**Hand-over after customer visit: load port control board**

The customer builds 300 mm wafer load ports and needs a main control board. It reads the port's sensors, switches valves, lamps and drive commands, and talks to the host tool and overhead transport. They take 3,000 a year.

- **Mounting:** behind the cover, on eight M3 posts 25 mm tall. In mm from the lower left post: (0, 0), (94, 0), (180, 0), (94, 46.5), (180, 104), (0, 115), (0, 230), (180, 230).
- **Room:** 210 mm wide, centred on the posts; 280 mm high, starting 15 mm below the lowest posts; 40 mm in front of the post tops, plugs excluded. Mass up to 500 g.
- **Cables from the front:** D-subs to IEC 60807-3 with 4-40 screws (two 9-way, one 15-way and one 25-way socket, one 15-way plug); three 3-way power plugs, 5.08 mm pitch; a 3-way interlock plug, 2 mm pitch.
- **Cables from behind:** a 50-way half-pitch plug needing 15 mm; a 50-way IEC 60603-13 ribbon coming down the wall from above.
- **Host link:** RS-232 or Ethernet. The Ethernet link is fed by a 9-way socket and a 3-way, 2 mm plug, and must be exchangeable on site without soldering, the rest staying in place.
- **Option card:** M3 holes at three corners of a 56.5 x 81.5 mm rectangle, 15 mm clearance, 50-way half-pitch plug midway along a short side.
- **Power:** 24 V ±10%. Port loads draw up to 50 W through the board. At most 20 W of heat, in still air at 0 to 50 °C. Field wiring isolated from logic to 500 V.
- **Safety:** opening the interlock loop removes power from valves and drive commands, whatever the software does.
- **Handling:** pushing plugs home (85 N on the 25-way) bends the board under 2 mm. Technicians set the port number (up to 12) and change fuses without soldering.

We assemble electronics in-house and have the usual suppliers for boards, components, machined, moulded and sheet parts, cables and fasteners.

The designer's answer:

**What the port fixes**

The posts span 180 x 230 mm. A 6 mm washer on each post needs some board around it, so I put the outer holes 5 mm from the edges. That leaves 2 mm outside the washer and gives a main board of 190 x 240 mm. The mounting holes are 3.5 mm, because eight separately placed posts need more play than my own fixings, which get 3.2 mm.

Three cases size the rest:

- **Current:** 50 W of loads plus an estimated 16 W lost on the board is 66 W. At 21.6 V that is 66 / 21.6 = 3.1 A.
- **Heat:** 16 W must leave the board in still air.
- **Force:** 85 N presses on the 25-way plug towards the wall.

**Five D-subs and no free edge**

Angled D-subs along the lower edge would keep the cables flat. Their flanges add up to 53.0 + 2 x 39.1 + 2 x 30.8 = 192.8 mm, but the corner washers leave only 174 mm between them. Along a side edge, the room ends 10 mm beyond the board, which is too little for a cable hood.

So the D-subs stand upright, side by side, with their long sides running up the board. The closest two are 18.8 mm between centres, with 6.3 mm between flanges. They fill the lower left of the board, where the posts at (0, 0), (94, 0) and (94, 46.5) stand at three corners of the group.

**Where the Ethernet link goes**

The link has to come off alone, so it gets its own board of 74 x 52 mm. Beside the main board it doesn't fit: 190 + 52 = 242 mm against 210 mm of width, or 240 + 52 = 292 mm against 280 mm of height. It therefore stands in front of the main board.

The option card already calls for 15 mm of clearance, so the same M3 x 15 hexagon standoff serves both: three under each, six in all. The Ethernet board's lead tips reach 1.4 mm below it and stay 13.6 mm above the main board's surface. Only low reflowed parts and a few soldered lead ends go underneath. Its lower edge is 4.2 mm beyond the end of the 25-way plug.

Three standoffs are enough, and the fourth corner has to stay free. A screw there would stand 3.9 mm high in the path of the network plug, whose opening starts 2.2 mm above the board. The centre of the 9-way plug falls just inside the triangle of standoffs, so a push at its centre presses on all three.

**Stiffness without a backing plate**

A 2 mm aluminium plate behind the board would stiffen it, but it weighs 19 x 24 x 0.2 cm x 2.7 g/cm³ = 246 g. Added to an estimated 400 g, that breaks the 500 g limit. A 2.4 mm board is another way, but the connectors' 3 mm tails would then stand out by only 0.6 mm for soldering. At 1.6 mm they stand out by 1.4 mm. I keep 1.6 mm FR4 and use all eight posts.

**The 24 V path**

Supply, fuses and filter sit together at the upper right, so the heavy current stays in one corner. Power enters a polarised header rated 10 A per contact; keyways along one wall stop a plug that is turned round. It then passes a 5 A main fuse, a 39 V disc varistor and a common-mode choke rated 5 A. Derated for continuous load and 50 °C, the fuse carries 5 x 0.75 x 0.96 = 3.6 A, against the 3.1 A needed.

Five more fuses split the branches, so a short in one leaves the others on. All six are cartridges in surface-mount holders, with a gap in the walls for tweezers.

**Logic supply**

The logic needs about 1.0 A at 3.3 V. A linear regulator would lose (26.4 - 3.3) x 1.0 = 23 W, more than the whole heat allowance, and would not isolate. I choose an isolated converter module rated 1.3 A, which leaves about 0.3 A for the option card.

A 0.3 mm steel case screens it. The case stands on six soldered legs that hold its rim 4.5 mm off the board, so air passes under it.

**Interlock and isolation**

The interlock loop carries the only supply of the valves and drive commands. Opening it cuts them off even if the software or an output has failed. Its 2 mm header has a rib in one corner that polarises the plug.

Optocouplers and photo relays pass the field signals to and from the logic. The main board has six copper layers, so signals run beside planes, and the planes part under the couplers. The Ethernet circuit is small enough for two layers.

**Connections behind the board**

The half-pitch socket on the underside is 7 mm deep, which leaves 18 mm of the 25 mm posts for its plug. The ribbon header is angled and faces the upper edge, where the ribbon arrives. Its ejectors reach about 11.5 mm past that edge.

**Settings by hand**

A 16-position rotary switch covers 12 port numbers. A four-way slide switch and nine jumpers set the options. Both switches lie just above the 9-way D-subs and clear of the Ethernet board, in view from the front.

**Making 3,000 a year**

Only the two bare boards are made to our drawings: etched, pressed where there are inner layers, drilled, plated and routed. Everything else is bought, since this volume doesn't justify tooling for connectors that already exist.

Chips, fuse holders and other small parts are placed by machine and reflowed. Leaded parts are soldered selectively, because a wave would flood the parts already on the underside. Most round leads get holes 0.25 mm over their diameter; the D-subs' 0.65 mm tails get 1.0 mm holes. The 0.64 mm square posts measure 0.91 mm across the corners and get 1.0 mm holes.

**Order of assembly**

1. Reflow the underside, then the top.
2. Insert and solder the leaded parts on both faces.
3. Build the Ethernet board the same way.
4. Fit the jumper shunts; the fuses come in their holders.
5. Screw the six standoffs on from below.
6. Screw the Ethernet board down from above.

The Ethernet board comes last because it covers some joints of the rear half-pitch socket. Each M3 x 8 screw passes two washers and the board and enters its standoff by 4.9 mm. Two screws use 9.8 mm of the 15 mm, so they don't meet. All eight mounting holes stay clear of the Ethernet board.

**Check against the brief**

- **Volume, 3,000 a year:** met by machine placement and bought parts.
- **Posts:** met, all eight used.
- **Room:** met. Width is 190 mm of 210; height is about 251.5 mm of 280 over the ejectors, also as they swing; the front reaches 33.2 mm of 40 from the post tops, at the Ethernet board's D-sub.
- **Room for the rear plug:** met, 18 mm against 15 mm.
- **Cables and option card:** met. Each plug listed has its connector. The card's posts, 15 mm tall on 56.5 x 81.5 mm, and socket match its pattern.
- **Mass:** about 400 g estimated; to be weighed.
- **Bending under 2 mm:** to be tested. I estimate 1.5 mm at the 25-way plug under 85 N, and 1.8 mm at the innermost power header under 30 N. The 15-way socket, the interlock header and the Ethernet board's plug are farther from posts and must be measured too. Any place that exceeds 2 mm needs a support pillar behind it.
- **Supply and 50 W of loads:** fuse and choke have margin; to be tested at 21.6 V and 50 °C.
- **Heat:** 16 W estimated against 20 W; to be tested. Over both faces, 16 W / (0.091 m² x 11 W/m²K) gives a rise of about 16 K.
- **Isolation, 500 V:** to be tested. Field and logic copper are at least 0.5 mm apart on any layer.
- **Interlock:** to be tested on every board.
- **Host link:** connectors for RS-232 and Ethernet are fitted; the data links are to be tested.
- **Ethernet exchange:** met, three screws from the front after unplugging.
- **Port number and fuses:** met, 16 positions against 12, and fuses that lift out of their holders.

These weak spots stay open:

- The converter has only 0.2 mm of height to spare under its case. Its height and input range need checking against the data sheet before ordering.
- The low-supply warning may act at up to 21.0 V, while the board can see 21.3 V in normal use. That margin is thin; the threshold must be lowered or its tolerance tightened.
- Outputs have no short-circuit limit. A shorted coil can destroy its coupler, though the interlock still cuts the load. The outputs need current limiting before release.
- The three power headers are alike, so nothing on them keeps the supply plug out of an outlet. The supply header must get different keying, and I have to ask the customer for a plug to match.

design.py (build123d, millimetres) builds the pieces and their assembly, and ends with product, the parts list, where each made piece names the folder of its shop programs. Its other words: bodies: what moves as one, the first standing still; joins: how the copies of a body hold; joints: a tree, each at 0 in the pose drawn; holds_by: the pair that keeps a setting, or hand, or load; order: each copy with the way it comes from, and how far; show: about six seconds of the product at work; stands: false if it is held, hung or bolted down; mounted: what a wall, door or bench holds; part_of: the larger machine; yearly: how many are made in a year; spec: the ratings, loads, sizes and flows of such a product.

FILE: design.py
"""Load port main control board, with its Ethernet board on standoffs."""
from math import radians, tan

from build123d import *


# Boards and fixings
MAIN_W, MAIN_L, BOARD_T = 190, 240, 1.6
ETH_W, ETH_L, ETH_Y = 74, 52, 63.5
MOUNT_D, SCREW_HOLE_D = 3.5, 3.2
MOUNT_HOLES = [(5, 235), (185, 235), (5, 120), (185, 109), (185, 5), (99, 51.5)]
EARTH_HOLES = [(5, 5), (99, 5)]
ETH_HOLES = [(5, 5), (5, ETH_L - 5), (ETH_W - 5, 5)]
SPARE_HOLE, *OPTION_POSTS = [(x, y) for x in (128.5, 185) for y in (96.5, 15)]
POSTS = [(x, y + ETH_Y) for x, y in ETH_HOLES] + OPTION_POSTS
POST_H, POST_AF = 15, 5.5
SCREW_D, SCREW_L, WASHER_T, LOCK_T = 3, 8, 0.5, 1
TAIL, PIN_PLAY = 3, 0.25  # solder tails and their play in the holes
PITCH, PIN_D = 2.54, 0.65
HEADER_PIN, HEADER_HOLE_D, HEADER_OUT = 0.64, 1, 6  # square pins: side, hole, mating length
HEADER_LEAD_D = HEADER_HOLE_D - PIN_PLAY  # D-sub tails take the same hole

# D-subs, IEC 60807-3. Ways: flange length, screw spacing, mouth length
DSUB = {9: (30.8, 24.99, 16.92), 15: (39.1, 33.32, 25.25), 25: (53.0, 47.04, 38.96)}
DSUB_W, DSUB_MOUTH_W, DSUB_PITCH, DSUB_ROWS, DSUB_PIN_D = 12.5, 8.36, 2.77, 2.84, 1
DSUB_FLANGE_Z, DSUB_FLANGE_T, DSUB_H, DSUB_WALL, DSUB_LEG_D, DSUB_FOOT_D = 8.2, 0.8, 15, 0.5, 2.95, 5
DSUB_SOCKET_INSET = -DSUB_WALL - 0.25
BLOCK_L, BLOCK_OUT, JACK_SCREW_D, JACK_SCREW_DEPTH = 6.2, 0.7, 2.84, 5.5  # 4-40 UNC

# Other bought units: length, width, height
POWER, POWER_CAVITY, POWER_KEY, POWER_PIN_D = (17.7, 6.4, 16), (4.1, 4.2, 12), 1.5, 1.15
LINK, LINK_OFFSET, LINK_PITCH = (13.4, 11.5, 8.5), 1, 2
INTERLOCK, INTERLOCK_WALL, INTERLOCK_FLOOR, INTERLOCK_SILL = (13.4, 6.2, 12), 0.8, 1.5, 7
INTERLOCK_BLOCK, INTERLOCK_BLOCK_Y, INTERLOCK_KEY = (6.4, 2.7), -0.3, 1.2
CONVERTER, CONVERTER_PIN_D = (9.2, 21.85, 11.1), 0.6
CASE, CASE_T, CASE_LIFT, CASE_LEG_W = (20.8, 22.8, 11.6), 0.3, 4.5, 1.4
HOLDER, FUSE, FUSE_Z, FUSE_CAP, CLIP_T = (9.8, 5, 3.6), (6.1, 2.7, 2.7), 1.1, 1.4, 0.4
DIP, DIP_SLIDER, DIP_TRAVEL = (11.4, 10, 4), 1.6, 1.6
ROTARY, ROTOR_D = (7.4, 7.4, 3.6), 3.8
SHUNT = (5, 2.4, 6)
JACK, JACK_LIFT = (33.9, 16.3, 13.5), 0.4  # the shield stands clear of the tracks
OPTION, HALF_PIN_D = (39, 7.4, 7), 0.45
HARNESS, HARNESS_LEG_D = (42, 7.4, 7), 2.05
SENSOR, SENSOR_Y = (82, 15, 9), 5.4  # IEC 60603-13, 50 ways
LATCH_X, LATCH_Y, LATCH_W, LATCH_T, LATCH_L, LATCH_OPEN = 36.8, 7.5, 3.6, 4, 15, 45
CHOKE_BASE_D, CHOKE_TABS, CORE_OD, CORE_ID, CORE_Z, CORE_H = 26.5, (28, 12.5, 2), 20.5, 11, 7.2, 7
WIRE_D, TURNS, TURN_ANGLE = 0.8, 11, 10.5
VARISTOR_D, VARISTOR_T, VARISTOR_Z, VARISTOR_SKEW, VARISTOR_PIN_D = 19, 3.6, 15.7, 3, 1
VARISTOR_LEG_D, VARISTOR_LEG_Z, VARISTOR_KNEE_Z, VARISTOR_LEAD_L, VARISTOR_LEAN = 2.2, 2, 4, 20, 25

# Seats on the main board: x, y, turn
DSUB_Y = 32
PLUG_15_AT, PLUG_25_AT, SOCKET_15_AT, *PLUG_9_AT = [(x, DSUB_Y, 90) for x in (6.7, 25.5, 47.9, 70, 92.5)]
POWER_AT = [(182.4, 215, -90), (143.8, 232.4, 0), (167.7, 232.4, 0)]
INTERLOCK_AT = (120.1, 232.5, 0)
CONVERTER_AT = (118.5, 206.8, 0)
CHOKE_AT = (173, 177.3, 0)
VARISTOR_AT = (171.8, 202.5, 0)
FUSE_AT = [(144.2 + 5.75 * n, 215, 90) for n in range(6)]
DIP_AT, ROTARY_AT = (64.4, 55.2, 0), (81.7, 55.7, 0)
JUMPER_AT = [(45.5, 160.7, 180), (105.7, 169.8, 90), (80.5, 140, 180), (80.8, 129, 0), (127.2, 110.5, 180),
             (132.8, 110.5, 180), (182.3, 154.3, 90), (182.3, 147.7, 90), (182.3, 161.2, 90)]
OPTION_AT = (156.8, 95.9, 0)
SENSOR_AT, HARNESS_AT = (54.2, 227.6, 0), (24.2, 128.6, 90)  # on the underside
# Seats on the Ethernet board
JACK_AT, ETH_PLUG_AT, ETH_LINK_AT = (49.5, 41.9, 0), (49.8, 14.9, 0), (19.9, 44.1, 0)


def row(count, pitch, y=0, x=0):
    return [(x + (n - (count - 1) / 2) * pitch, y) for n in range(count)]


def dsub_pins(ways):
    return row(ways // 2 + 1, DSUB_PITCH, DSUB_ROWS / 2) + row(ways // 2, DSUB_PITCH, -DSUB_ROWS / 2)


def dsub_legs(ways):
    return row(2, DSUB[ways][1])


# Pin patterns, from pin 1
POWER_PINS = row(3, 2 * PITCH)
INTERLOCK_PINS, ETH_LINK_PINS = row(3, LINK_PITCH, -0.6, LINK_OFFSET), row(3, LINK_PITCH, -7.4, LINK_OFFSET)
CONVERTER_PINS = [(1.4, (4.5 - n) * PITCH) for n in (1, 2, 6, 7, 8)]
CASE_PINS = row(4, 2 * PITCH, (CASE_T - CASE[1]) / 2) + row(2, 6 * PITCH, (CASE[1] - CASE_T) / 2)
CHOKE_PINS = row(2, 23, 4.2) + row(2, 23, -4.2)
VARISTOR_PINS = [(-5, 1.1), (5, -1.1)]
FUSE_PINS = row(2, 7)
DIP_PINS = row(4, PITCH, -1.5 * PITCH) + row(4, -PITCH, 1.5 * PITCH)
ROTARY_PINS = row(3, PITCH, -4.2) + row(3, -PITCH, 4.2)
JUMPER_PINS = [(0, y) for y, _ in row(3, PITCH)]
HALF_PINS = [(x, y + 1.9 * (n % 2)) for n, (x, _) in enumerate(row(25, PITCH / 2)) for y in (-2.85, 0.95)]
HARNESS_LEGS = row(2, 37.4)
SENSOR_PINS = [(x, y) for x, _ in row(25, PITCH) for y in (-PITCH / 2, PITCH / 2)]
SENSOR_HOLES, SENSOR_HOLE_D = row(2, 72.6, SENSOR_AT[1] + 0.4, SENSOR_AT[0]), 2.7
JACK_PINS = [(-1 - PITCH * (n % 2), y) for n, (y, _) in enumerate(row(8, PITCH / 2))]
JACK_LEGS, JACK_LEG_D = [(-5.9, -8.2), (-5.9, 8.2)], 1.35
JACK_PEGS, JACK_PEG_D = [(JACK_PINS[0][0] + 2.5 * PITCH, y) for y, _ in row(2, 4.5 * PITCH)], 3

# Holes for each unit: seats, pattern, pin diameter
MAIN_DSUBS = [([PLUG_15_AT, SOCKET_15_AT], 15), ([PLUG_25_AT], 25), (PLUG_9_AT, 9)]
MAIN_LEADS = [*[(seats, dsub_pins(ways), HEADER_LEAD_D) for seats, ways in MAIN_DSUBS],
              *[(seats, dsub_legs(ways), DSUB_LEG_D) for seats, ways in MAIN_DSUBS],
              (POWER_AT, POWER_PINS, POWER_PIN_D), ([INTERLOCK_AT], INTERLOCK_PINS, PIN_D), ([CHOKE_AT], CHOKE_PINS, POWER_PIN_D),
              ([VARISTOR_AT], VARISTOR_PINS, VARISTOR_PIN_D), ([DIP_AT], DIP_PINS, PIN_D), (JUMPER_AT, JUMPER_PINS, HEADER_LEAD_D),
              ([OPTION_AT, HARNESS_AT], HALF_PINS, HALF_PIN_D), ([HARNESS_AT], HARNESS_LEGS, HARNESS_LEG_D),
              ([SENSOR_AT], SENSOR_PINS, HEADER_LEAD_D), ([CONVERTER_AT], CONVERTER_PINS, CONVERTER_PIN_D),
              ([CONVERTER_AT], CASE_PINS, HEADER_LEAD_D)]
ETH_LEADS = [([ETH_PLUG_AT], dsub_pins(9), HEADER_LEAD_D), ([ETH_PLUG_AT], dsub_legs(9), DSUB_LEG_D),
             ([ETH_LINK_AT], ETH_LINK_PINS, PIN_D), ([JACK_AT], JACK_PINS, PIN_D), ([JACK_AT], JACK_LEGS, JACK_LEG_D),
             ([JACK_AT], JACK_PEGS, JACK_PEG_D)]

MAIN_Z = SENSOR[2]
TOP_Z = MAIN_Z + BOARD_T
UP = (Align.CENTER, Align.CENTER, Align.MIN)
CUT = Mode.SUBTRACT


def blocks(size, z=0, places=((0, 0),), mode=Mode.ADD):
    with Locations(*[(x, y, z) for x, y in places]):
        Box(*size, align=UP, mode=mode)


def rods(d, z0, z1, places=((0, 0),), mode=Mode.ADD):
    with Locations(*[(x, y, z0) for x, y in places]):
        Cylinder(d / 2, z1 - z0, align=UP, mode=mode)


def square_rods(z0, z1, places, mode=Mode.ADD):
    blocks((HEADER_PIN, HEADER_PIN, z1 - z0), z0, places, mode)


def seat(x, y, turn=0):
    return Location((x, y, 0), turn)


def placed(at, places):
    return [tuple((seat(*at) * seat(*place)).position)[:2] for place in places]


def make_board(width, length, holes, leads):
    with BuildPart() as board:
        with BuildSketch():
            Rectangle(width, length, align=Align.MIN)
            for places, d in holes:
                with Locations(*places):
                    Circle(d / 2, mode=CUT)
            for seats, pins, d in leads:
                with Locations(*[seat(*at) for at in seats]), Locations(*pins):
                    Circle((d + PIN_PLAY) / 2, mode=CUT)
        extrude(amount=BOARD_T)
    return board.part


def make_main_board():
    holes = [(MOUNT_HOLES + EARTH_HOLES, MOUNT_D), (POSTS + [SPARE_HOLE], SCREW_HOLE_D), (SENSOR_HOLES, SENSOR_HOLE_D)]
    return make_board(MAIN_W, MAIN_L, holes, MAIN_LEADS)


def make_ethernet_board():
    return make_board(ETH_W, ETH_L, [(ETH_HOLES, SCREW_HOLE_D)], ETH_LEADS)


def make_pins(places, top, d=PIN_D):
    with BuildPart() as pins:
        rods(d, -TAIL, top, places)
    return pins.part


def make_header_pins(places, bar):
    with BuildPart() as pins:
        square_rods(-TAIL, bar + HEADER_OUT, places)
    return pins.part


def d_outline(ways, grow):
    with BuildSketch() as outline:
        Trapezoid(DSUB[ways][2] + 2 * grow + 2 * (2.6 + grow) * tan(radians(10)), DSUB_MOUTH_W + 2 * grow, 80, rotation=180)
        fillet(outline.vertices(), 2.6 + grow)
    return outline.sketch


def make_dsub_shell(ways, inset=0):
    flange, span, _ = DSUB[ways]
    with BuildPart() as shell:
        blocks((BLOCK_L, DSUB_W, DSUB_H - DSUB_FLANGE_Z), DSUB_FLANGE_Z, row(2, span + 2 * BLOCK_OUT))
        fillet(shell.edges().filter_by(Axis.Z), 0.8)
        blocks((flange, DSUB_W, DSUB_FLANGE_T), DSUB_FLANGE_Z)
        with BuildSketch(Plane.XY.offset(DSUB_FLANGE_Z + DSUB_FLANGE_T)):
            add(d_outline(ways, inset + 2 * DSUB_WALL))
        extrude(amount=0.8, taper=45)  # drawn root of the shroud
        for grow, mode in ((inset + DSUB_WALL, Mode.ADD), (inset, CUT)):
            with BuildSketch(Plane.XY.offset(DSUB_FLANGE_Z)):
                add(d_outline(ways, grow))
            extrude(amount=DSUB_H - DSUB_FLANGE_Z, mode=mode)
        rods(DSUB_FOOT_D, 0, DSUB_FLANGE_Z, dsub_legs(ways))  # board locks
        rods(DSUB_LEG_D, -TAIL, 0, dsub_legs(ways))
        with Locations(Plane.XY.offset(DSUB_H)), Locations(*dsub_legs(ways)):
            CounterSinkHole(JACK_SCREW_D / 2, 1.65, JACK_SCREW_DEPTH, 90)
    return shell.part


def make_dsub_pins(ways, top=DSUB_H - 0.6):
    with BuildPart() as pins:
        rods(DSUB_PIN_D, DSUB_FLANGE_Z + DSUB_FLANGE_T, top, dsub_pins(ways))
        chamfer(pins.edges().group_by(Axis.Z)[-1], 0.2)
        rods(PIN_D, -TAIL, DSUB_FLANGE_Z + DSUB_FLANGE_T, dsub_pins(ways))
    return pins.part


def make_dsub_insert(ways, inset=0, top=DSUB_FLANGE_Z + DSUB_FLANGE_T):
    with BuildPart() as insert:
        blocks((DSUB[ways][2] + 2, 10.6, DSUB_FLANGE_Z))
        with BuildSketch():
            add(d_outline(ways, inset))
        extrude(amount=top)
        rods(PIN_D, 0, DSUB_H, dsub_pins(ways), CUT)
        rods(DSUB_PIN_D + 0.3, DSUB_FLANGE_Z + DSUB_FLANGE_T, DSUB_H, dsub_pins(ways), CUT)
    return insert.part


def make_power_header():
    mouth, floor = 2 * POWER_PINS[-1][0] + POWER_CAVITY[0], POWER[2] - POWER_CAVITY[2]
    with BuildPart() as header:
        blocks(POWER)
        blocks(POWER_CAVITY, floor, POWER_PINS, CUT)
        blocks((mouth, POWER_CAVITY[1], 1), POWER[2] - 1, mode=CUT)
        # keyways along one wall take the plug's ribs; a plug that is turned round stops on the rim
        blocks((POWER_KEY, POWER_KEY, POWER_CAVITY[2]), floor, row(2, mouth, (POWER_KEY - POWER_CAVITY[1]) / 2), CUT)
        blocks((mouth, POWER[1], 0.5), mode=CUT)  # washing gap between the feet
        with BuildSketch(Plane.YZ):  # latch ramp
            Polygon((POWER[1] / 2, 10), (POWER[1] / 2 + 1.2, 10), (POWER[1] / 2, 13), align=None)
        extrude(amount=2, both=True)
        rods(POWER_PIN_D, 0, floor, POWER_PINS, CUT)
    return header.part


def make_link_pins():
    with BuildPart() as pins:
        rods(PIN_D, -TAIL, 4, ETH_LINK_PINS)
        blocks((0.8, 5 - ETH_LINK_PINS[0][1], 0.4), 4, [(x, y / 2 + 2) for x, y in ETH_LINK_PINS])
    return pins.part


def make_link_tongue():
    with BuildPart() as tongue:
        blocks((7, 7.5, 3), 1, [(LINK_OFFSET, 1.5)])
    return tongue.part


def make_link_header():
    with BuildPart() as header:
        blocks(LINK)
        chamfer(header.edges().filter_by(Axis.Z), 0.3)
        blocks((11.4, 16, 6.5), 1, [(0, LINK[1] / 2)], CUT)  # mouth
        blocks((7.8, 9.6, 2), 7, [(LINK_OFFSET, LINK[1] / 2)], CUT)  # latch notch
        add(make_link_pins(), mode=CUT)
    return header.part


def make_interlock_header():
    length, width = (side - 2 * INTERLOCK_WALL for side in INTERLOCK[:2])
    with BuildPart() as header:
        blocks(INTERLOCK)
        chamfer(header.edges().filter_by(Axis.Z), 0.3)
        with BuildSketch(Plane.XY.offset(INTERLOCK_FLOOR)):  # mouth
            Rectangle(length, width)
            with Locations((-length / 2, -width / 2)):  # the rib in one corner polarises the plug
                Rectangle(INTERLOCK_KEY, INTERLOCK_KEY, align=Align.MIN, mode=CUT)
        extrude(amount=INTERLOCK[2], mode=CUT)
        chamfer(header.faces().sort_by(Axis.Z)[-1].inner_wires()[0].edges(), 0.25)  # lead-in
        for notch, x, side in ((7, LINK_OFFSET, -1), (8, 1.4, 1)):  # notches for the plug's latch and grip
            blocks((notch, 3 * INTERLOCK_WALL, INTERLOCK[2]), INTERLOCK_SILL, [(x, side * INTERLOCK[1] / 2)], CUT)
        rods(PIN_D, 0, INTERLOCK_FLOOR, INTERLOCK_PINS, CUT)
    return header.part


def make_interlock_tongue():
    with BuildPart() as tongue:
        blocks((*INTERLOCK_BLOCK, INTERLOCK_SILL - INTERLOCK_FLOOR), INTERLOCK_FLOOR, [(LINK_OFFSET, INTERLOCK_BLOCK_Y)])
        chamfer(tongue.edges().group_by(Axis.Z)[-1], 0.15)
        blocks((1.5, 1.5, INTERLOCK_SILL), INTERLOCK_FLOOR + 1, INTERLOCK_PINS, CUT)  # a cell round each contact
        rods(PIN_D, 0, INTERLOCK_SILL, INTERLOCK_PINS, CUT)
    return tongue.part


def make_converter_case():
    with BuildPart() as case:
        blocks((*CASE[:2], CASE[2] - CASE_LIFT), CASE_LIFT)
        fillet(case.edges().filter_by(Axis.Z) + case.edges().group_by(Axis.Z)[-1], 0.5)
        blocks((CASE[0] - 2 * CASE_T, CASE[1] - 2 * CASE_T, CASE[2] - CASE_T), mode=CUT)
        blocks((CASE_LEG_W, CASE_T, CASE_LIFT), 0, CASE_PINS)  # the legs' shoulders keep the rim up, so that air passes under it
        blocks((PIN_D, CASE_T, TAIL), -TAIL, CASE_PINS)
    return case.part


def make_converter_body():
    with BuildPart() as body:
        blocks(CONVERTER)
        fillet(body.edges().filter_by(Axis.Z), 0.5)
        blocks((CONVERTER[0], CONVERTER[1] - 2, 0.5), mode=CUT)  # washing gap
        rods(CONVERTER_PIN_D, 0, 2, CONVERTER_PINS, CUT)
    return body.part


def make_choke_core():
    with BuildPart() as core:
        with BuildSketch(Plane.XZ) as section, Locations(((CORE_OD + CORE_ID) / 4, CORE_Z)):
            RectangleRounded((CORE_OD - CORE_ID) / 2, CORE_H, 1.2)
        revolve(section.sketch, Axis.Z)
        rods(CHOKE_BASE_D, 0, CHOKE_TABS[2])
        with BuildSketch() as tabs:
            RectangleRounded(*CHOKE_TABS[:2], 1.5)
        extrude(tabs.sketch, CHOKE_TABS[2])
        blocks((CORE_OD, 1.6, CORE_Z + CORE_H / 2 - 0.2))  # divider between the windings
        blocks((5, 4, CORE_Z + CORE_H / 2 - 0.2), 0, row(2, CORE_OD))  # its lugs
        rods(POWER_PIN_D, 0, CHOKE_TABS[2], CHOKE_PINS, CUT)
    return core.part


def choke_turn(layer):
    grow = (layer + 0.5) * WIRE_D
    with BuildPart() as turn:
        with BuildSketch(Plane.XZ, mode=Mode.PRIVATE) as path, Locations(((CORE_OD + CORE_ID) / 4, CORE_Z)):
            RectangleRounded((CORE_OD - CORE_ID) / 2 + 2 * grow, CORE_H + 2 * grow, 1.2 + grow)
        with BuildSketch(Plane.XY.offset(CORE_Z)), Locations((CORE_OD / 2 + grow, 0)):
            Circle(WIRE_D / 2)
        sweep(path=path.sketch.wire())
    return turn.part


def make_choke_windings():
    with BuildPart() as windings:
        for layer in (0, 1):  # each turn is a closed loop
            count = TURNS - layer
            for middle in (90, 270):
                with PolarLocations(0, count, middle - (count - 1) * TURN_ANGLE / 2, count * TURN_ANGLE):
                    add(choke_turn(layer))
        rods(POWER_PIN_D, -TAIL, CORE_Z, CHOKE_PINS)
        for x, y in CHOKE_PINS:  # wire ends, from the pins to the first turns
            with BuildSketch(Plane((x, y, CORE_Z - 1), z_dir=(-x, 1.6 * y, 0))):
                Circle(WIRE_D / 2 - 0.05)
            extrude(amount=2.9)
    return windings.part


def make_choke_resin():
    with BuildPart() as resin:
        rods(4, CHOKE_TABS[2], CORE_Z - CORE_H / 2, CHOKE_PINS)
        fillet(resin.edges().group_by(Axis.Z)[-1], 1)
        rods(POWER_PIN_D, 0, CORE_Z, CHOKE_PINS, CUT)
    return resin.part


def varistor_leg():
    """The coating over a lead, which rises from its pin and slants across a face of the disc."""
    x, y = VARISTOR_PINS[1]
    knee = Vector(x, y, VARISTOR_KNEE_Z)
    tip = knee + Vector(0, 0, VARISTOR_LEAD_L).rotate(Axis.Y, -VARISTOR_LEAN)
    with BuildPart() as leg:
        with BuildLine():
            FilletPolyline((x, y, VARISTOR_LEG_Z), knee, tip, radius=4)
        with BuildSketch(Plane.XY.offset(VARISTOR_LEG_Z)), Locations((x, y)):
            Circle(VARISTOR_LEG_D / 2)
        sweep()
        fillet(leg.faces().filter_by(GeomType.PLANE).edges(), 0.55)
    return leg.part


def make_varistor_disc():
    leg = varistor_leg()
    with BuildPart() as disc:
        with Locations(Location((0, 0, VARISTOR_Z), VARISTOR_SKEW)):
            Cylinder(VARISTOR_D / 2, VARISTOR_T, rotation=(90, 0, 0))
        fillet(disc.edges().filter_by(GeomType.CIRCLE), 1.7)
        with PolarLocations(0, 2):
            add(leg)
    return disc.part


def make_fuse():
    with BuildPart() as fuse:
        blocks((FUSE[0] - 2 * FUSE_CAP, *FUSE[1:]), FUSE_Z)
        chamfer(fuse.edges().filter_by(Axis.X), 0.2)
    return fuse.part


def make_fuse_caps():
    with BuildPart() as caps:
        blocks((FUSE_CAP, *FUSE[1:]), FUSE_Z, row(2, FUSE[0] - FUSE_CAP))
        fillet(caps.edges().filter_by(Axis.X), 0.2)
    return caps.part


def make_fuse_clips():
    with BuildPart() as clips:
        blocks((1.7, FUSE[1] + 2 * CLIP_T, HOLDER[2]), 0, row(2, FUSE[0] - 1))
        blocks((3.4, 2, 0.3), 0, FUSE_PINS)
        blocks((HOLDER[0], *FUSE[1:]), FUSE_Z, mode=CUT)
    return clips.part


def make_fuse_holder():
    with BuildPart() as holder:
        blocks(HOLDER)
        blocks((FUSE[0] + 0.3, 3.9, 3), FUSE_Z, mode=CUT)
        blocks((8.6, CLIP_T, 3), FUSE_Z, [(0, y) for y, _ in row(2, FUSE[1] + CLIP_T)], CUT)  # slits for the clips' leaves
        blocks((3, HOLDER[1], 2), 2, mode=CUT)  # room for tweezers
        add(make_fuse_clips(), mode=CUT)
    return holder.part


def make_dip_body():
    with BuildPart() as body:
        blocks(DIP)
        chamfer(body.edges().group_by(Axis.Z)[-1], 0.2)
        blocks((DIP_SLIDER + 0.1, DIP_SLIDER + DIP_TRAVEL, 1), DIP[2] - 1, row(4, PITCH), CUT)
    return body.part


def make_dip_slider():
    with BuildPart() as slider:
        blocks((DIP_SLIDER, DIP_SLIDER, 1.8), DIP[2] - 1)
        chamfer(slider.edges().group_by(Axis.Z)[-1], 0.15)
    return slider.part


def make_rotary_body():
    with BuildPart() as body:
        blocks((*ROTARY[:2], ROTARY[2] - 0.3), 0.3)
        chamfer(body.edges().filter_by(Axis.Z).group_by(Axis.Y)[-1], 1)
        rods(ROTOR_D + 0.1, 2, ROTARY[2], mode=CUT)
        with Locations((0, 0, ROTARY[2])), PolarLocations(2.7, 16):
            Box(0.7, 0.2, 0.2, mode=CUT)  # position ticks
    return body.part


def make_rotary_terminals():
    with BuildPart() as terminals:
        blocks((0.9, 1.8, 0.3), 0, ROTARY_PINS)
    return terminals.part


def make_rotary_rotor():
    with BuildPart() as rotor:
        rods(ROTOR_D, 2, ROTARY[2] + 0.3)
        blocks((0.6, 3, 1), ROTARY[2] - 0.5, [(0, 0.4)], CUT)
        blocks((2.2, 0.6, 1), ROTARY[2] - 0.5, mode=CUT)
    return rotor.part


def make_bar(size, places):
    with BuildPart() as bar:
        blocks(size)
        chamfer(bar.edges().filter_by(Axis.Z), 0.3)
        square_rods(0, size[2], places, CUT)
    return bar.part


def make_jumper_header():
    with BuildPart() as header:
        blocks((PITCH, 3 * PITCH, PITCH))
        with GridLocations(PITCH, PITCH, 2, 2):  # notches where the strip snaps
            Box(PITCH / 4, PITCH / 4, 3 * PITCH, rotation=(0, 0, 45), mode=CUT)
        square_rods(0, PITCH, JUMPER_PINS, CUT)
    return header.part


def make_shunt_contact():
    with BuildPart() as contact:
        rods(1.2, 1, SHUNT[2] - 0.2, row(2, PITCH))
        blocks((PITCH + 1, 0.4, 2), SHUNT[2] - 2.2, [(0, 0.55)])
        square_rods(0, SHUNT[2], row(2, PITCH), CUT)
    return contact.part


def make_shunt():
    with BuildPart() as shunt:
        add(make_bar(SHUNT, row(2, PITCH)))
        blocks((PITCH + 1.3, 1.5, SHUNT[2]), 1, mode=CUT)
    return shunt.part


def make_half_pitch_socket(size):
    with BuildPart() as socket:
        blocks((*size[:2], 3))
        with BuildSketch():
            RectangleRounded(37.5, 6.2, 1)
        extrude(amount=size[2])
        for length, width, y in ((32.5, 2.2, 0), (35.5, 1.2, -0.5)):  # stepped slot, which polarises the plug
            blocks((length, width, size[2]), 2.5, [(0, y)], CUT)
        blocks((0.6, 0.7, size[2]), 0, row(25, PITCH / 2, -1.9) + row(25, PITCH / 2, 1.9), CUT)
    return socket.part


def make_half_pitch_contacts(legs=()):
    with BuildPart() as contacts:
        rods(HALF_PIN_D, -TAIL, 0, HALF_PINS)
        blocks((0.5, 0.2, 3.5), 2.5, row(25, PITCH / 2, -1) + row(25, PITCH / 2, 1))
        if legs:
            rods(HARNESS_LEG_D, -TAIL, 0, legs)
    return contacts.part


def make_sensor_header():
    with BuildPart() as header:
        blocks(SENSOR, 0, [(0, SENSOR_Y)])
        blocks((LATCH_W, 10, SENSOR[2]), 0, row(2, 2 * LATCH_X, LATCH_Y + 5))  # latch cheeks
        blocks((68.4, 14, 6.4), 1.3, [(0, SENSOR_Y + SENSOR[1] / 2)], CUT)
        blocks((4.4, 14, 2), SENSOR[2] - 2, [(0, SENSOR_Y + SENSOR[1] / 2)], CUT)  # key slot
        blocks((8, 16, LATCH_T + 0.2), (SENSOR[2] - LATCH_T) / 2 - 0.1, row(2, 2 * LATCH_X - LATCH_W + 8, LATCH_Y + 6), CUT)
        rods(1.5, 0, SENSOR[2], row(2, 2 * LATCH_X, LATCH_Y))
        add(make_sensor_pins(), mode=CUT)
    return header.part


def make_sensor_pins():
    with BuildPart() as pins:
        for y in (-PITCH / 2, PITCH / 2):
            square_rods(-TAIL, SENSOR[2] / 2 - y, row(25, PITCH, y))
            blocks((HEADER_PIN, 12 - y, HEADER_PIN), (SENSOR[2] - HEADER_PIN) / 2 - y, row(25, PITCH, 5.6 + y / 2))
    return pins.part


def make_sensor_latch():
    with BuildPart() as latch:
        with BuildSketch():
            Circle(LATCH_W / 2)
            Rectangle(LATCH_W, LATCH_L, align=(Align.CENTER, Align.MIN))
            with Locations((0, LATCH_L)):
                Trapezoid(LATCH_W + 3, 2.5, 60)  # hook and thumb grip
            Circle(0.8, mode=CUT)
        extrude(amount=LATCH_T / 2, both=True)
    return latch.part


def jack_mouth():
    """Cavity for an 8-way plug, IEC 60603-7, latch upward."""
    for width, z, height in ((11.9, 2.2, 6.9), (6.3, 9.1, 1.5), (4.1, 10.6, 1.5)):
        blocks((28, width, height), z, [(JACK[0] / 2, 0)], CUT)


def make_jack_shield():
    with BuildPart() as shield:
        blocks((*JACK[:2], JACK[2] - JACK_LIFT), JACK_LIFT)
        fillet(shield.edges().group_by(Axis.Z)[-1].filter_by(Axis.X), 0.4)
        rods(JACK_LEG_D, -TAIL, 2, JACK_LEGS)
        blocks((JACK[0] - 0.6, JACK[1] - 0.6, JACK[2] - 0.3), mode=CUT)
        jack_mouth()
        with BuildSketch(Plane.XY.offset(JACK[2])), Locations((12, -3.5), (12, 3.5)):  # lanced earthing fingers
            Trapezoid(3.6, 6.4, 85, rotation=90)
            with Locations((0.3, 0)):
                Trapezoid(2.5, 5.8, 85, rotation=90, mode=CUT)
        extrude(amount=-0.3, mode=CUT)
    return shield.part


def make_jack_housing():
    with BuildPart() as housing:
        blocks((JACK[0] - 0.6, JACK[1] - 0.6, JACK[2] - 0.3))
        rods(JACK_PEG_D, -TAIL, 0, JACK_PEGS)
        jack_mouth()
    return housing.part


def make_jack_contacts():
    with BuildPart() as contacts:
        rods(PIN_D, -TAIL, 0, JACK_PINS)  # the module's circuit lies between these and the contacts
        blocks((10, 0.45, 0.4), 2.2, [(10, y) for y, _ in row(8, 1.02)])
    return contacts.part


def make_jack_label():
    with BuildPart() as label:
        with BuildSketch(Plane.XY.offset(JACK[2])), Locations((-4.2, 0)):
            RectangleRounded(25.4, JACK[1] - 0.6, 0.6)
        extrude(amount=0.1)
    return label.part


def make_standoff():
    with BuildPart() as standoff:
        rods(1.18 * POST_AF, 0, POST_H)
        chamfer(standoff.edges().filter_by(GeomType.CIRCLE), 0.45)
        with BuildSketch():
            RegularPolygon(POST_AF / 2, 6, major_radius=False, rotation=30)
        extrude(amount=POST_H, mode=Mode.INTERSECT)
        rods(SCREW_D, 0, POST_H, mode=CUT)
    return standoff.part


def make_screw():
    with BuildPart() as screw:
        rods(5.6, 0, 2.4)
        fillet(screw.edges().sort_by(Axis.Z)[-1], 1.2)
        rods(SCREW_D, -SCREW_L, 0)
        with BuildSketch(Plane.XZ, Plane.YZ):  # cross recess
            Polygon((-0.5, 0.7), (0.5, 0.7), (1.55, 2.4), (-1.55, 2.4), align=None)
        extrude(amount=0.35, both=True, mode=CUT)
    return screw.part


def make_washer():
    with BuildPart() as washer:
        rods(6, 0, WASHER_T)
        Hole(SCREW_HOLE_D / 2)
    return washer.part


def make_lock_washer():
    with BuildPart() as washer:
        rods(5.6, 0, LOCK_T)
        Hole(SCREW_HOLE_D / 2)
        blocks((2.8, 0.2, LOCK_T), 0, [(2.8, 0)], CUT)
    return washer.part


MAIN, ETH = Pos(0, 0, MAIN_Z), Pos(0, ETH_Y, TOP_Z + POST_H)


def above(board, *seats):
    return [board * Pos(0, 0, BOARD_T) * seat(*at) for at in seats]


def below(board, *seats):
    return [board * seat(*at) * Rot(0, 180, 0) for at in seats]


LATCH_AT = [(x, y, MAIN_Z / 2) for x, y in row(2, 2 * LATCH_X, SENSOR_AT[1] + LATCH_Y, SENSOR_AT[0])]
SLIDER_AT = row(4, PITCH, DIP_AT[1] + DIP_TRAVEL / 2, DIP_AT[0])

if __name__ == "__main__":
    plugs_9 = above(MAIN, *PLUG_9_AT) + above(ETH, ETH_PLUG_AT)
    shunts = [place * Location((0, -PITCH / 2, PITCH), 90) for place in above(MAIN, *JUMPER_AT)]
    fixings = below(MAIN, *POSTS) + above(ETH, *ETH_HOLES)
    latches = [Location(LATCH_AT[0], LATCH_OPEN), Location(LATCH_AT[1])]
    assembly = Compound(children=[
        MAIN * make_main_board(),  # Main board-1
        ETH * make_ethernet_board(),  # Ethernet board-1
        *plugs_9 * make_dsub_shell(9),  # DE9 shell
        *plugs_9 * make_dsub_insert(9),  # DE9 insulator
        *plugs_9 * make_dsub_pins(9),  # DE9 contacts
        *above(MAIN, PLUG_15_AT) * make_dsub_shell(15),  # DA15 shell
        *above(MAIN, PLUG_15_AT) * make_dsub_insert(15),  # DA15 insulator
        *above(MAIN, PLUG_15_AT) * make_dsub_pins(15),  # DA15 contacts
        *above(MAIN, PLUG_25_AT) * make_dsub_shell(25),  # DB25 shell
        *above(MAIN, PLUG_25_AT) * make_dsub_insert(25),  # DB25 insulator
        *above(MAIN, PLUG_25_AT) * make_dsub_pins(25),  # DB25 contacts
        *above(MAIN, SOCKET_15_AT) * make_dsub_shell(15, DSUB_SOCKET_INSET),  # DA15 socket shell
        *above(MAIN, SOCKET_15_AT) * make_dsub_insert(15, DSUB_SOCKET_INSET, DSUB_H),  # DA15 socket insulator
        *above(MAIN, SOCKET_15_AT) * make_pins(dsub_pins(15), DSUB_FLANGE_Z + DSUB_FLANGE_T),  # DA15 socket contacts
        *above(MAIN, *POWER_AT) * make_power_header(),  # Power header
        *above(MAIN, *POWER_AT) * make_pins(POWER_PINS, 12, POWER_PIN_D),  # Power contacts
        *above(MAIN, INTERLOCK_AT) * make_interlock_header(),  # Interlock header
        *above(MAIN, INTERLOCK_AT) * make_interlock_tongue(),  # Interlock tongue
        *above(MAIN, INTERLOCK_AT) * make_pins(INTERLOCK_PINS, INTERLOCK_SILL - 0.2),  # Interlock contacts
        *above(MAIN, CONVERTER_AT) * make_converter_body(),  # Converter
        *above(MAIN, CONVERTER_AT) * make_converter_case(),  # Converter case
        *above(MAIN, CONVERTER_AT) * make_pins(CONVERTER_PINS, 2, CONVERTER_PIN_D),  # Converter terminals
        *above(MAIN, CHOKE_AT) * make_choke_core(),  # Choke core
        *above(MAIN, CHOKE_AT) * make_choke_windings(),  # Choke windings
        *above(MAIN, CHOKE_AT) * make_choke_resin(),  # Choke resin
        *above(MAIN, VARISTOR_AT) * make_varistor_disc(),  # Varistor
        *above(MAIN, VARISTOR_AT) * make_pins(VARISTOR_PINS, VARISTOR_LEG_Z, VARISTOR_PIN_D),  # Varistor leads
        *above(MAIN, *FUSE_AT) * make_fuse_holder(),  # Fuse holder
        *above(MAIN, *FUSE_AT) * make_fuse_clips(),  # Fuse clips
        *above(MAIN, *FUSE_AT) * make_fuse(),  # Fuse
        *above(MAIN, *FUSE_AT) * make_fuse_caps(),  # Fuse caps
        *above(MAIN, DIP_AT) * make_dip_body(),  # DIP switch
        *above(MAIN, DIP_AT) * make_pins(DIP_PINS, 0),  # DIP terminals
        *above(MAIN, *SLIDER_AT) * make_dip_slider(),  # DIP slider
        *above(MAIN, ROTARY_AT) * make_rotary_body(),  # Code switch
        *above(MAIN, ROTARY_AT) * make_rotary_terminals(),  # Code terminals
        *above(MAIN, ROTARY_AT) * make_rotary_rotor(),  # Code dial
        *above(MAIN, *JUMPER_AT) * make_jumper_header(),  # Jumper header
        *above(MAIN, *JUMPER_AT) * make_header_pins(JUMPER_PINS, PITCH),  # Jumper pins
        *shunts * make_shunt(),  # Shunt
        *shunts * make_shunt_contact(),  # Shunt clip
        *above(MAIN, OPTION_AT) * make_half_pitch_socket(OPTION),  # Option socket
        *above(MAIN, OPTION_AT) * make_half_pitch_contacts(),  # Option contacts
        *below(MAIN, HARNESS_AT) * make_half_pitch_socket(HARNESS),  # Harness socket
        *below(MAIN, HARNESS_AT) * make_half_pitch_contacts(HARNESS_LEGS),  # Harness contacts
        *below(MAIN, SENSOR_AT) * make_sensor_header(),  # Ribbon header
        *below(MAIN, SENSOR_AT) * make_sensor_pins(),  # Ribbon contacts
        *latches * make_sensor_latch(),  # Ribbon ejector
        *above(ETH, ETH_LINK_AT) * make_link_header(),  # Auxiliary header
        *above(ETH, ETH_LINK_AT) * make_link_tongue(),  # Auxiliary tongue
        *above(ETH, ETH_LINK_AT) * make_link_pins(),  # Auxiliary contacts
        *above(ETH, JACK_AT) * make_jack_shield(),  # RJ45 shield
        *above(ETH, JACK_AT) * make_jack_housing(),  # RJ45 housing
        *above(ETH, JACK_AT) * make_jack_contacts(),  # RJ45 contacts
        *above(ETH, JACK_AT) * make_jack_label(),  # RJ45 label
        *above(MAIN, *POSTS) * make_standoff(),  # Standoff
        *fixings * make_washer(),  # Washer
        *[place * Pos(0, 0, WASHER_T) for place in fixings] * make_lock_washer(),  # Lock washer
        *[place * Pos(0, 0, WASHER_T + LOCK_T) for place in fixings] * make_screw(),  # Screw
    ])

NICKEL, GILT, TINNED = ("steel DC01", "nickel"), ("brass", "gold"), ("phosphor bronze", "tin")
BLACK, IVORY, WHITE = ("PBT-GF30 V0", "black plastic"), ("PA6 V0", "#e9dfc8 plastic"), ("PBT-GF30 V0", "white plastic")

# Soldered units, the reflowed ones before those with leads: name as sold, the face that each copy sits on, and its pieces, the soldered one first
UNITS = [
    ("cartridge fuse 2410 in surface-mount holder", ["top"] * len(FUSE_AT),
     {"Fuse clips": TINNED, "Fuse holder": IVORY, "Fuse caps": ("brass", "tin"), "Fuse": ("ceramic", "white plastic")}),
    ("rotary code switch, 16 detents, 7 mm", ["top"], {"Code terminals": TINNED, "Code switch": ("PPS-GF40", "light grey plastic"), "Code dial": IVORY}),
    ("D-sub plug, 9 ways, vertical, with lock blocks", ["top", "top", "eth top"], {"DE9 contacts": GILT, "DE9 shell": NICKEL, "DE9 insulator": BLACK}),
    ("D-sub plug, 15 ways, vertical, with lock blocks", ["top"], {"DA15 contacts": GILT, "DA15 shell": NICKEL, "DA15 insulator": BLACK}),
    ("D-sub plug, 25 ways, vertical, with lock blocks", ["top"], {"DB25 contacts": GILT, "DB25 shell": NICKEL, "DB25 insulator": BLACK}),
    ("D-sub socket, 15 ways, vertical, with lock blocks", ["top"], {"DA15 socket contacts": GILT, "DA15 socket shell": NICKEL, "DA15 socket insulator": BLACK}),
    ("power header, polarised, 3 ways, 5.08 mm pitch, 10 A", ["top"] * len(POWER_AT), {"Power contacts": TINNED, "Power header": IVORY}),
    ("top-entry header, 3 ways, 2 mm pitch, 3 A", ["top"], {"Interlock contacts": GILT, "Interlock header": BLACK, "Interlock tongue": IVORY}),
    ("isolated DC-DC converter ITX2403SA, 24 V to 3.3 V, 1.3 A", ["top"], {"Converter terminals": TINNED, "Converter": BLACK}),
    ("board-level shield can, 20.8 x 22.8 x 11.6, six tinned legs", ["top"], {"Converter case": ("steel DC01", "#e8d9c2 paint")}),
    ("common-mode choke, 2 x 1 mH, 5 A", ["top"],
     {"Choke windings": ("copper", "copper"), "Choke core": ("ferrite", "white plastic"), "Choke resin": ("cast epoxy", "#e2cf8a plastic")}),
    ("disc varistor, 18 mm, 39 V", ["top"], {"Varistor leads": ("copper", "tin"), "Varistor": ("zinc oxide ceramic", "black plastic")}),
    ("DIP switch, 4 ways, with detents", ["top"], {"DIP terminals": TINNED, "DIP switch": BLACK, "DIP slider": WHITE}),
    ("pin header 1x3, 2.54 mm pitch, straight", ["top"] * len(JUMPER_AT), {"Jumper pins": GILT, "Jumper header": BLACK}),
    ("half-pitch socket, 50 ways", ["top"], {"Option contacts": GILT, "Option socket": ("PA6 V0", "#f4eee2 plastic")}),
    ("half-pitch socket, 50 ways, with board locks", ["under"], {"Harness contacts": TINNED, "Harness socket": IVORY}),
    ("ribbon header, 50 ways, angled, with ejectors", ["under"], {"Ribbon contacts": TINNED, "Ribbon header": BLACK, "Ribbon ejector": BLACK}),
    ("side-entry header, 3 ways, 2 mm pitch, rear tails", ["eth top"],
     {"Auxiliary contacts": TINNED, "Auxiliary header": ("PBT-GF30 V0", "dark grey plastic"), "Auxiliary tongue": IVORY}),
    ("serial-to-Ethernet RJ45 module, 3.3 V 0.8 W", ["eth top"],
     {"RJ45 contacts": GILT, "RJ45 shield": NICKEL, "RJ45 housing": BLACK, "RJ45 label": ("PET", "white plastic")}),
]
SEVERAL = {"DIP slider": len(SLIDER_AT), "Ribbon ejector": len(LATCH_AT)}
SHELLS = {"DE9 shell": 9, "DA15 shell": 15, "DA15 socket shell": 15, "DB25 shell": 25}


def copies(piece, last, first=1):
    return [f"{piece}-{n}" for n in range(first, last + 1)]


def put(names, way=1):
    return {"put": names, "from": [0, 0, way], "travel": 30}


def soldered_on(face):
    return [put([name for piece in pieces for name in copies(piece, SEVERAL.get(piece, n), n)], -1 if "under" in face else 1)
            for _, faces, pieces in UNITS for n, on in enumerate(faces, 1) if on == face]


def tapped(d, pitch, top, depth, places=((0, 0),)):
    return [{"male": False, "d": d, "pitch": pitch, "from": [x, y, top], "to": [x, y, top - depth]} for x, y in places]


BOUGHT = {piece: {"bought": name, "material": material, "finish": finish} for name, _, pieces in UNITS for piece, (material, finish) in pieces.items()}
for shell_name, shell_ways in SHELLS.items():
    BOUGHT[shell_name]["threads"] = tapped(JACK_SCREW_D, 0.635, DSUB_H, JACK_SCREW_DEPTH, dsub_legs(shell_ways))
for heavy, grams in (("Converter", 5), ("Choke core", 10), ("Varistor", 5), ("RJ45 housing", 7)):
    BOUGHT[heavy]["grams"] = grams

product = {
    "name": "Load port main control board",
    "yearly": 3000,
    "part_of": "300 mm wafer load port",
    "stands": False,
    # eight M3 screws with 6 mm washers hold it on the load port's own posts, 25 tall to leave room for the harness plug
    "mounted": ["Main board-1"],
    "pieces": {
        "Main board": {"folder": "main_board", "material": "FR4", "finish": "green"},
        "Ethernet board": {"folder": "ethernet_board", "material": "FR4", "finish": "green"},
        **BOUGHT,
        "Shunt": {"bought": "jumper shunt with spring clip, 2.54 mm", "material": "PBT-GF30 V0", "finish": "black plastic"},
        "Shunt clip": {"bought": "jumper shunt with spring clip, 2.54 mm", "material": "phosphor bronze", "finish": "gold"},
        "Standoff": {"bought": "hexagon standoff M3 x 15, female-female, 5.5 across flats, brass", "material": "brass", "finish": "nickel",
                     "threads": tapped(SCREW_D, 0.5, POST_H, POST_H)},
        "Washer": {"bought": "small washer M3, 3.2 x 6 x 0.5", "material": "steel DC01", "finish": "nickel"},
        "Lock washer": {"bought": "spring lock washer M3, DIN 7980, square section, 3.1 x 5.6 x 1", "material": "spring steel", "finish": "nickel"},
        "Screw": {"bought": "ISO7045 M3x8", "finish": "nickel"},
    },
    "bodies": {"frame": [], "dial": ["Code dial-1"], "left ejector": ["Ribbon ejector-1"], "right ejector": ["Ribbon ejector-2"],
               **{f"slider {n}": [f"DIP slider-{n}"] for n in range(1, 5)}},
    "joins": [*[[f"{next(iter(pieces))}-{n}", "Ethernet board-1" if "eth" in face else "Main board-1", "solder"]
                for _, faces, pieces in UNITS for n, face in enumerate(faces, 1)],
              # a shunt grips its two pins by spring friction and pulls off by hand
              *[[f"Shunt clip-{n}", f"Jumper pins-{n}", "clamp"] for n in range(1, len(JUMPER_AT) + 1)]],
    "joints": [  # the detents of the dial and sliders, and the ejectors' catches and lifting feet, are not drawn
        {"name": "address", "type": "hinge", "on": "frame", "moves": "dial", "at": [*ROTARY_AT[:2], TOP_Z + ROTARY[2]], "axis": [0, 0, -1],
         "holds_by": ["Code dial-1", "Code switch-1"]},
        *[{"name": f"option {n}", "type": "slide", "on": "frame", "moves": f"slider {n}", "at": [x, y, TOP_Z + DIP[2]], "axis": [0, -1, 0],
           "range": [0, DIP_TRAVEL], "holds_by": [f"DIP slider-{n}", "DIP switch-1"]} for n, (x, y) in enumerate(SLIDER_AT, 1)],
        *[{"name": f"{side} ejector", "type": "hinge", "on": "frame", "moves": f"{side} ejector", "at": LATCH_AT[n], "axis": [0, 0, -1],
           "range": [0, LATCH_OPEN], "holds_by": [f"Ribbon ejector-{n + 1}", "Ribbon header-1"]} for n, side in enumerate(("left", "right"))],
    ],
    "order": [  # each board comes with its chips and small parts on it, though these are soldered in the same passes as the units
        {"put": ["Main board-1"]}, *soldered_on("top"), *soldered_on("under"),
        *[put([f"Shunt-{n}", f"Shunt clip-{n}"]) for n in range(1, len(JUMPER_AT) + 1)],
        put(copies("Standoff", 6)), *[put(copies(piece, 6), -1) for piece in ("Washer", "Lock washer", "Screw")],
        {"group": "ethernet", "steps": [{"put": ["Ethernet board-1"]}, *soldered_on("eth top")]},
        put(["@ethernet"]), *[put(copies(piece, 9, 7)) for piece in ("Washer", "Lock washer", "Screw")],
    ],
    "show": [{"move": {"left ejector": LATCH_OPEN}, "seconds": 1}, {"move": {"option 1": DIP_TRAVEL, "option 3": DIP_TRAVEL}, "seconds": 1},
             {"move": {"address": 202.5}, "seconds": 1.5}, {"light": True, "seconds": 2.5}],
    # The port's harness brings the Ethernet board 24 V from an outlet and RS-232 from a 9-way plug
    # 16 W are lost on the board with every channel on; the outlets and loads take up to 50 W more through it
    "spec": {"volts": 24, "watts": 16, "range_c": [0, 50], "size": [MAIN_W, None, None], "grams": 400, "vacuum": [], "wetted": [],
             "mates": [*[[f"DE9 shell-{n}", "D-sub 9 plug"] for n in (1, 2, 3)], ["DA15 shell-1", "D-sub 15 plug"], ["DB25 shell-1", "D-sub 25 plug"],
                       ["DA15 socket shell-1", "D-sub 15 socket"], ["RJ45 housing-1", "RJ45 jack"], ["Ribbon header-1", "IEC 60603-13 header"],
                       *[[f"Standoff-{n}", "M3"] for n in (4, 5, 6)]],
             "loads": [{"on": "DB25 shell-1", "newtons": 85, "way": [0, 0, -1]}]},  # pushing a 25-way socket home
}
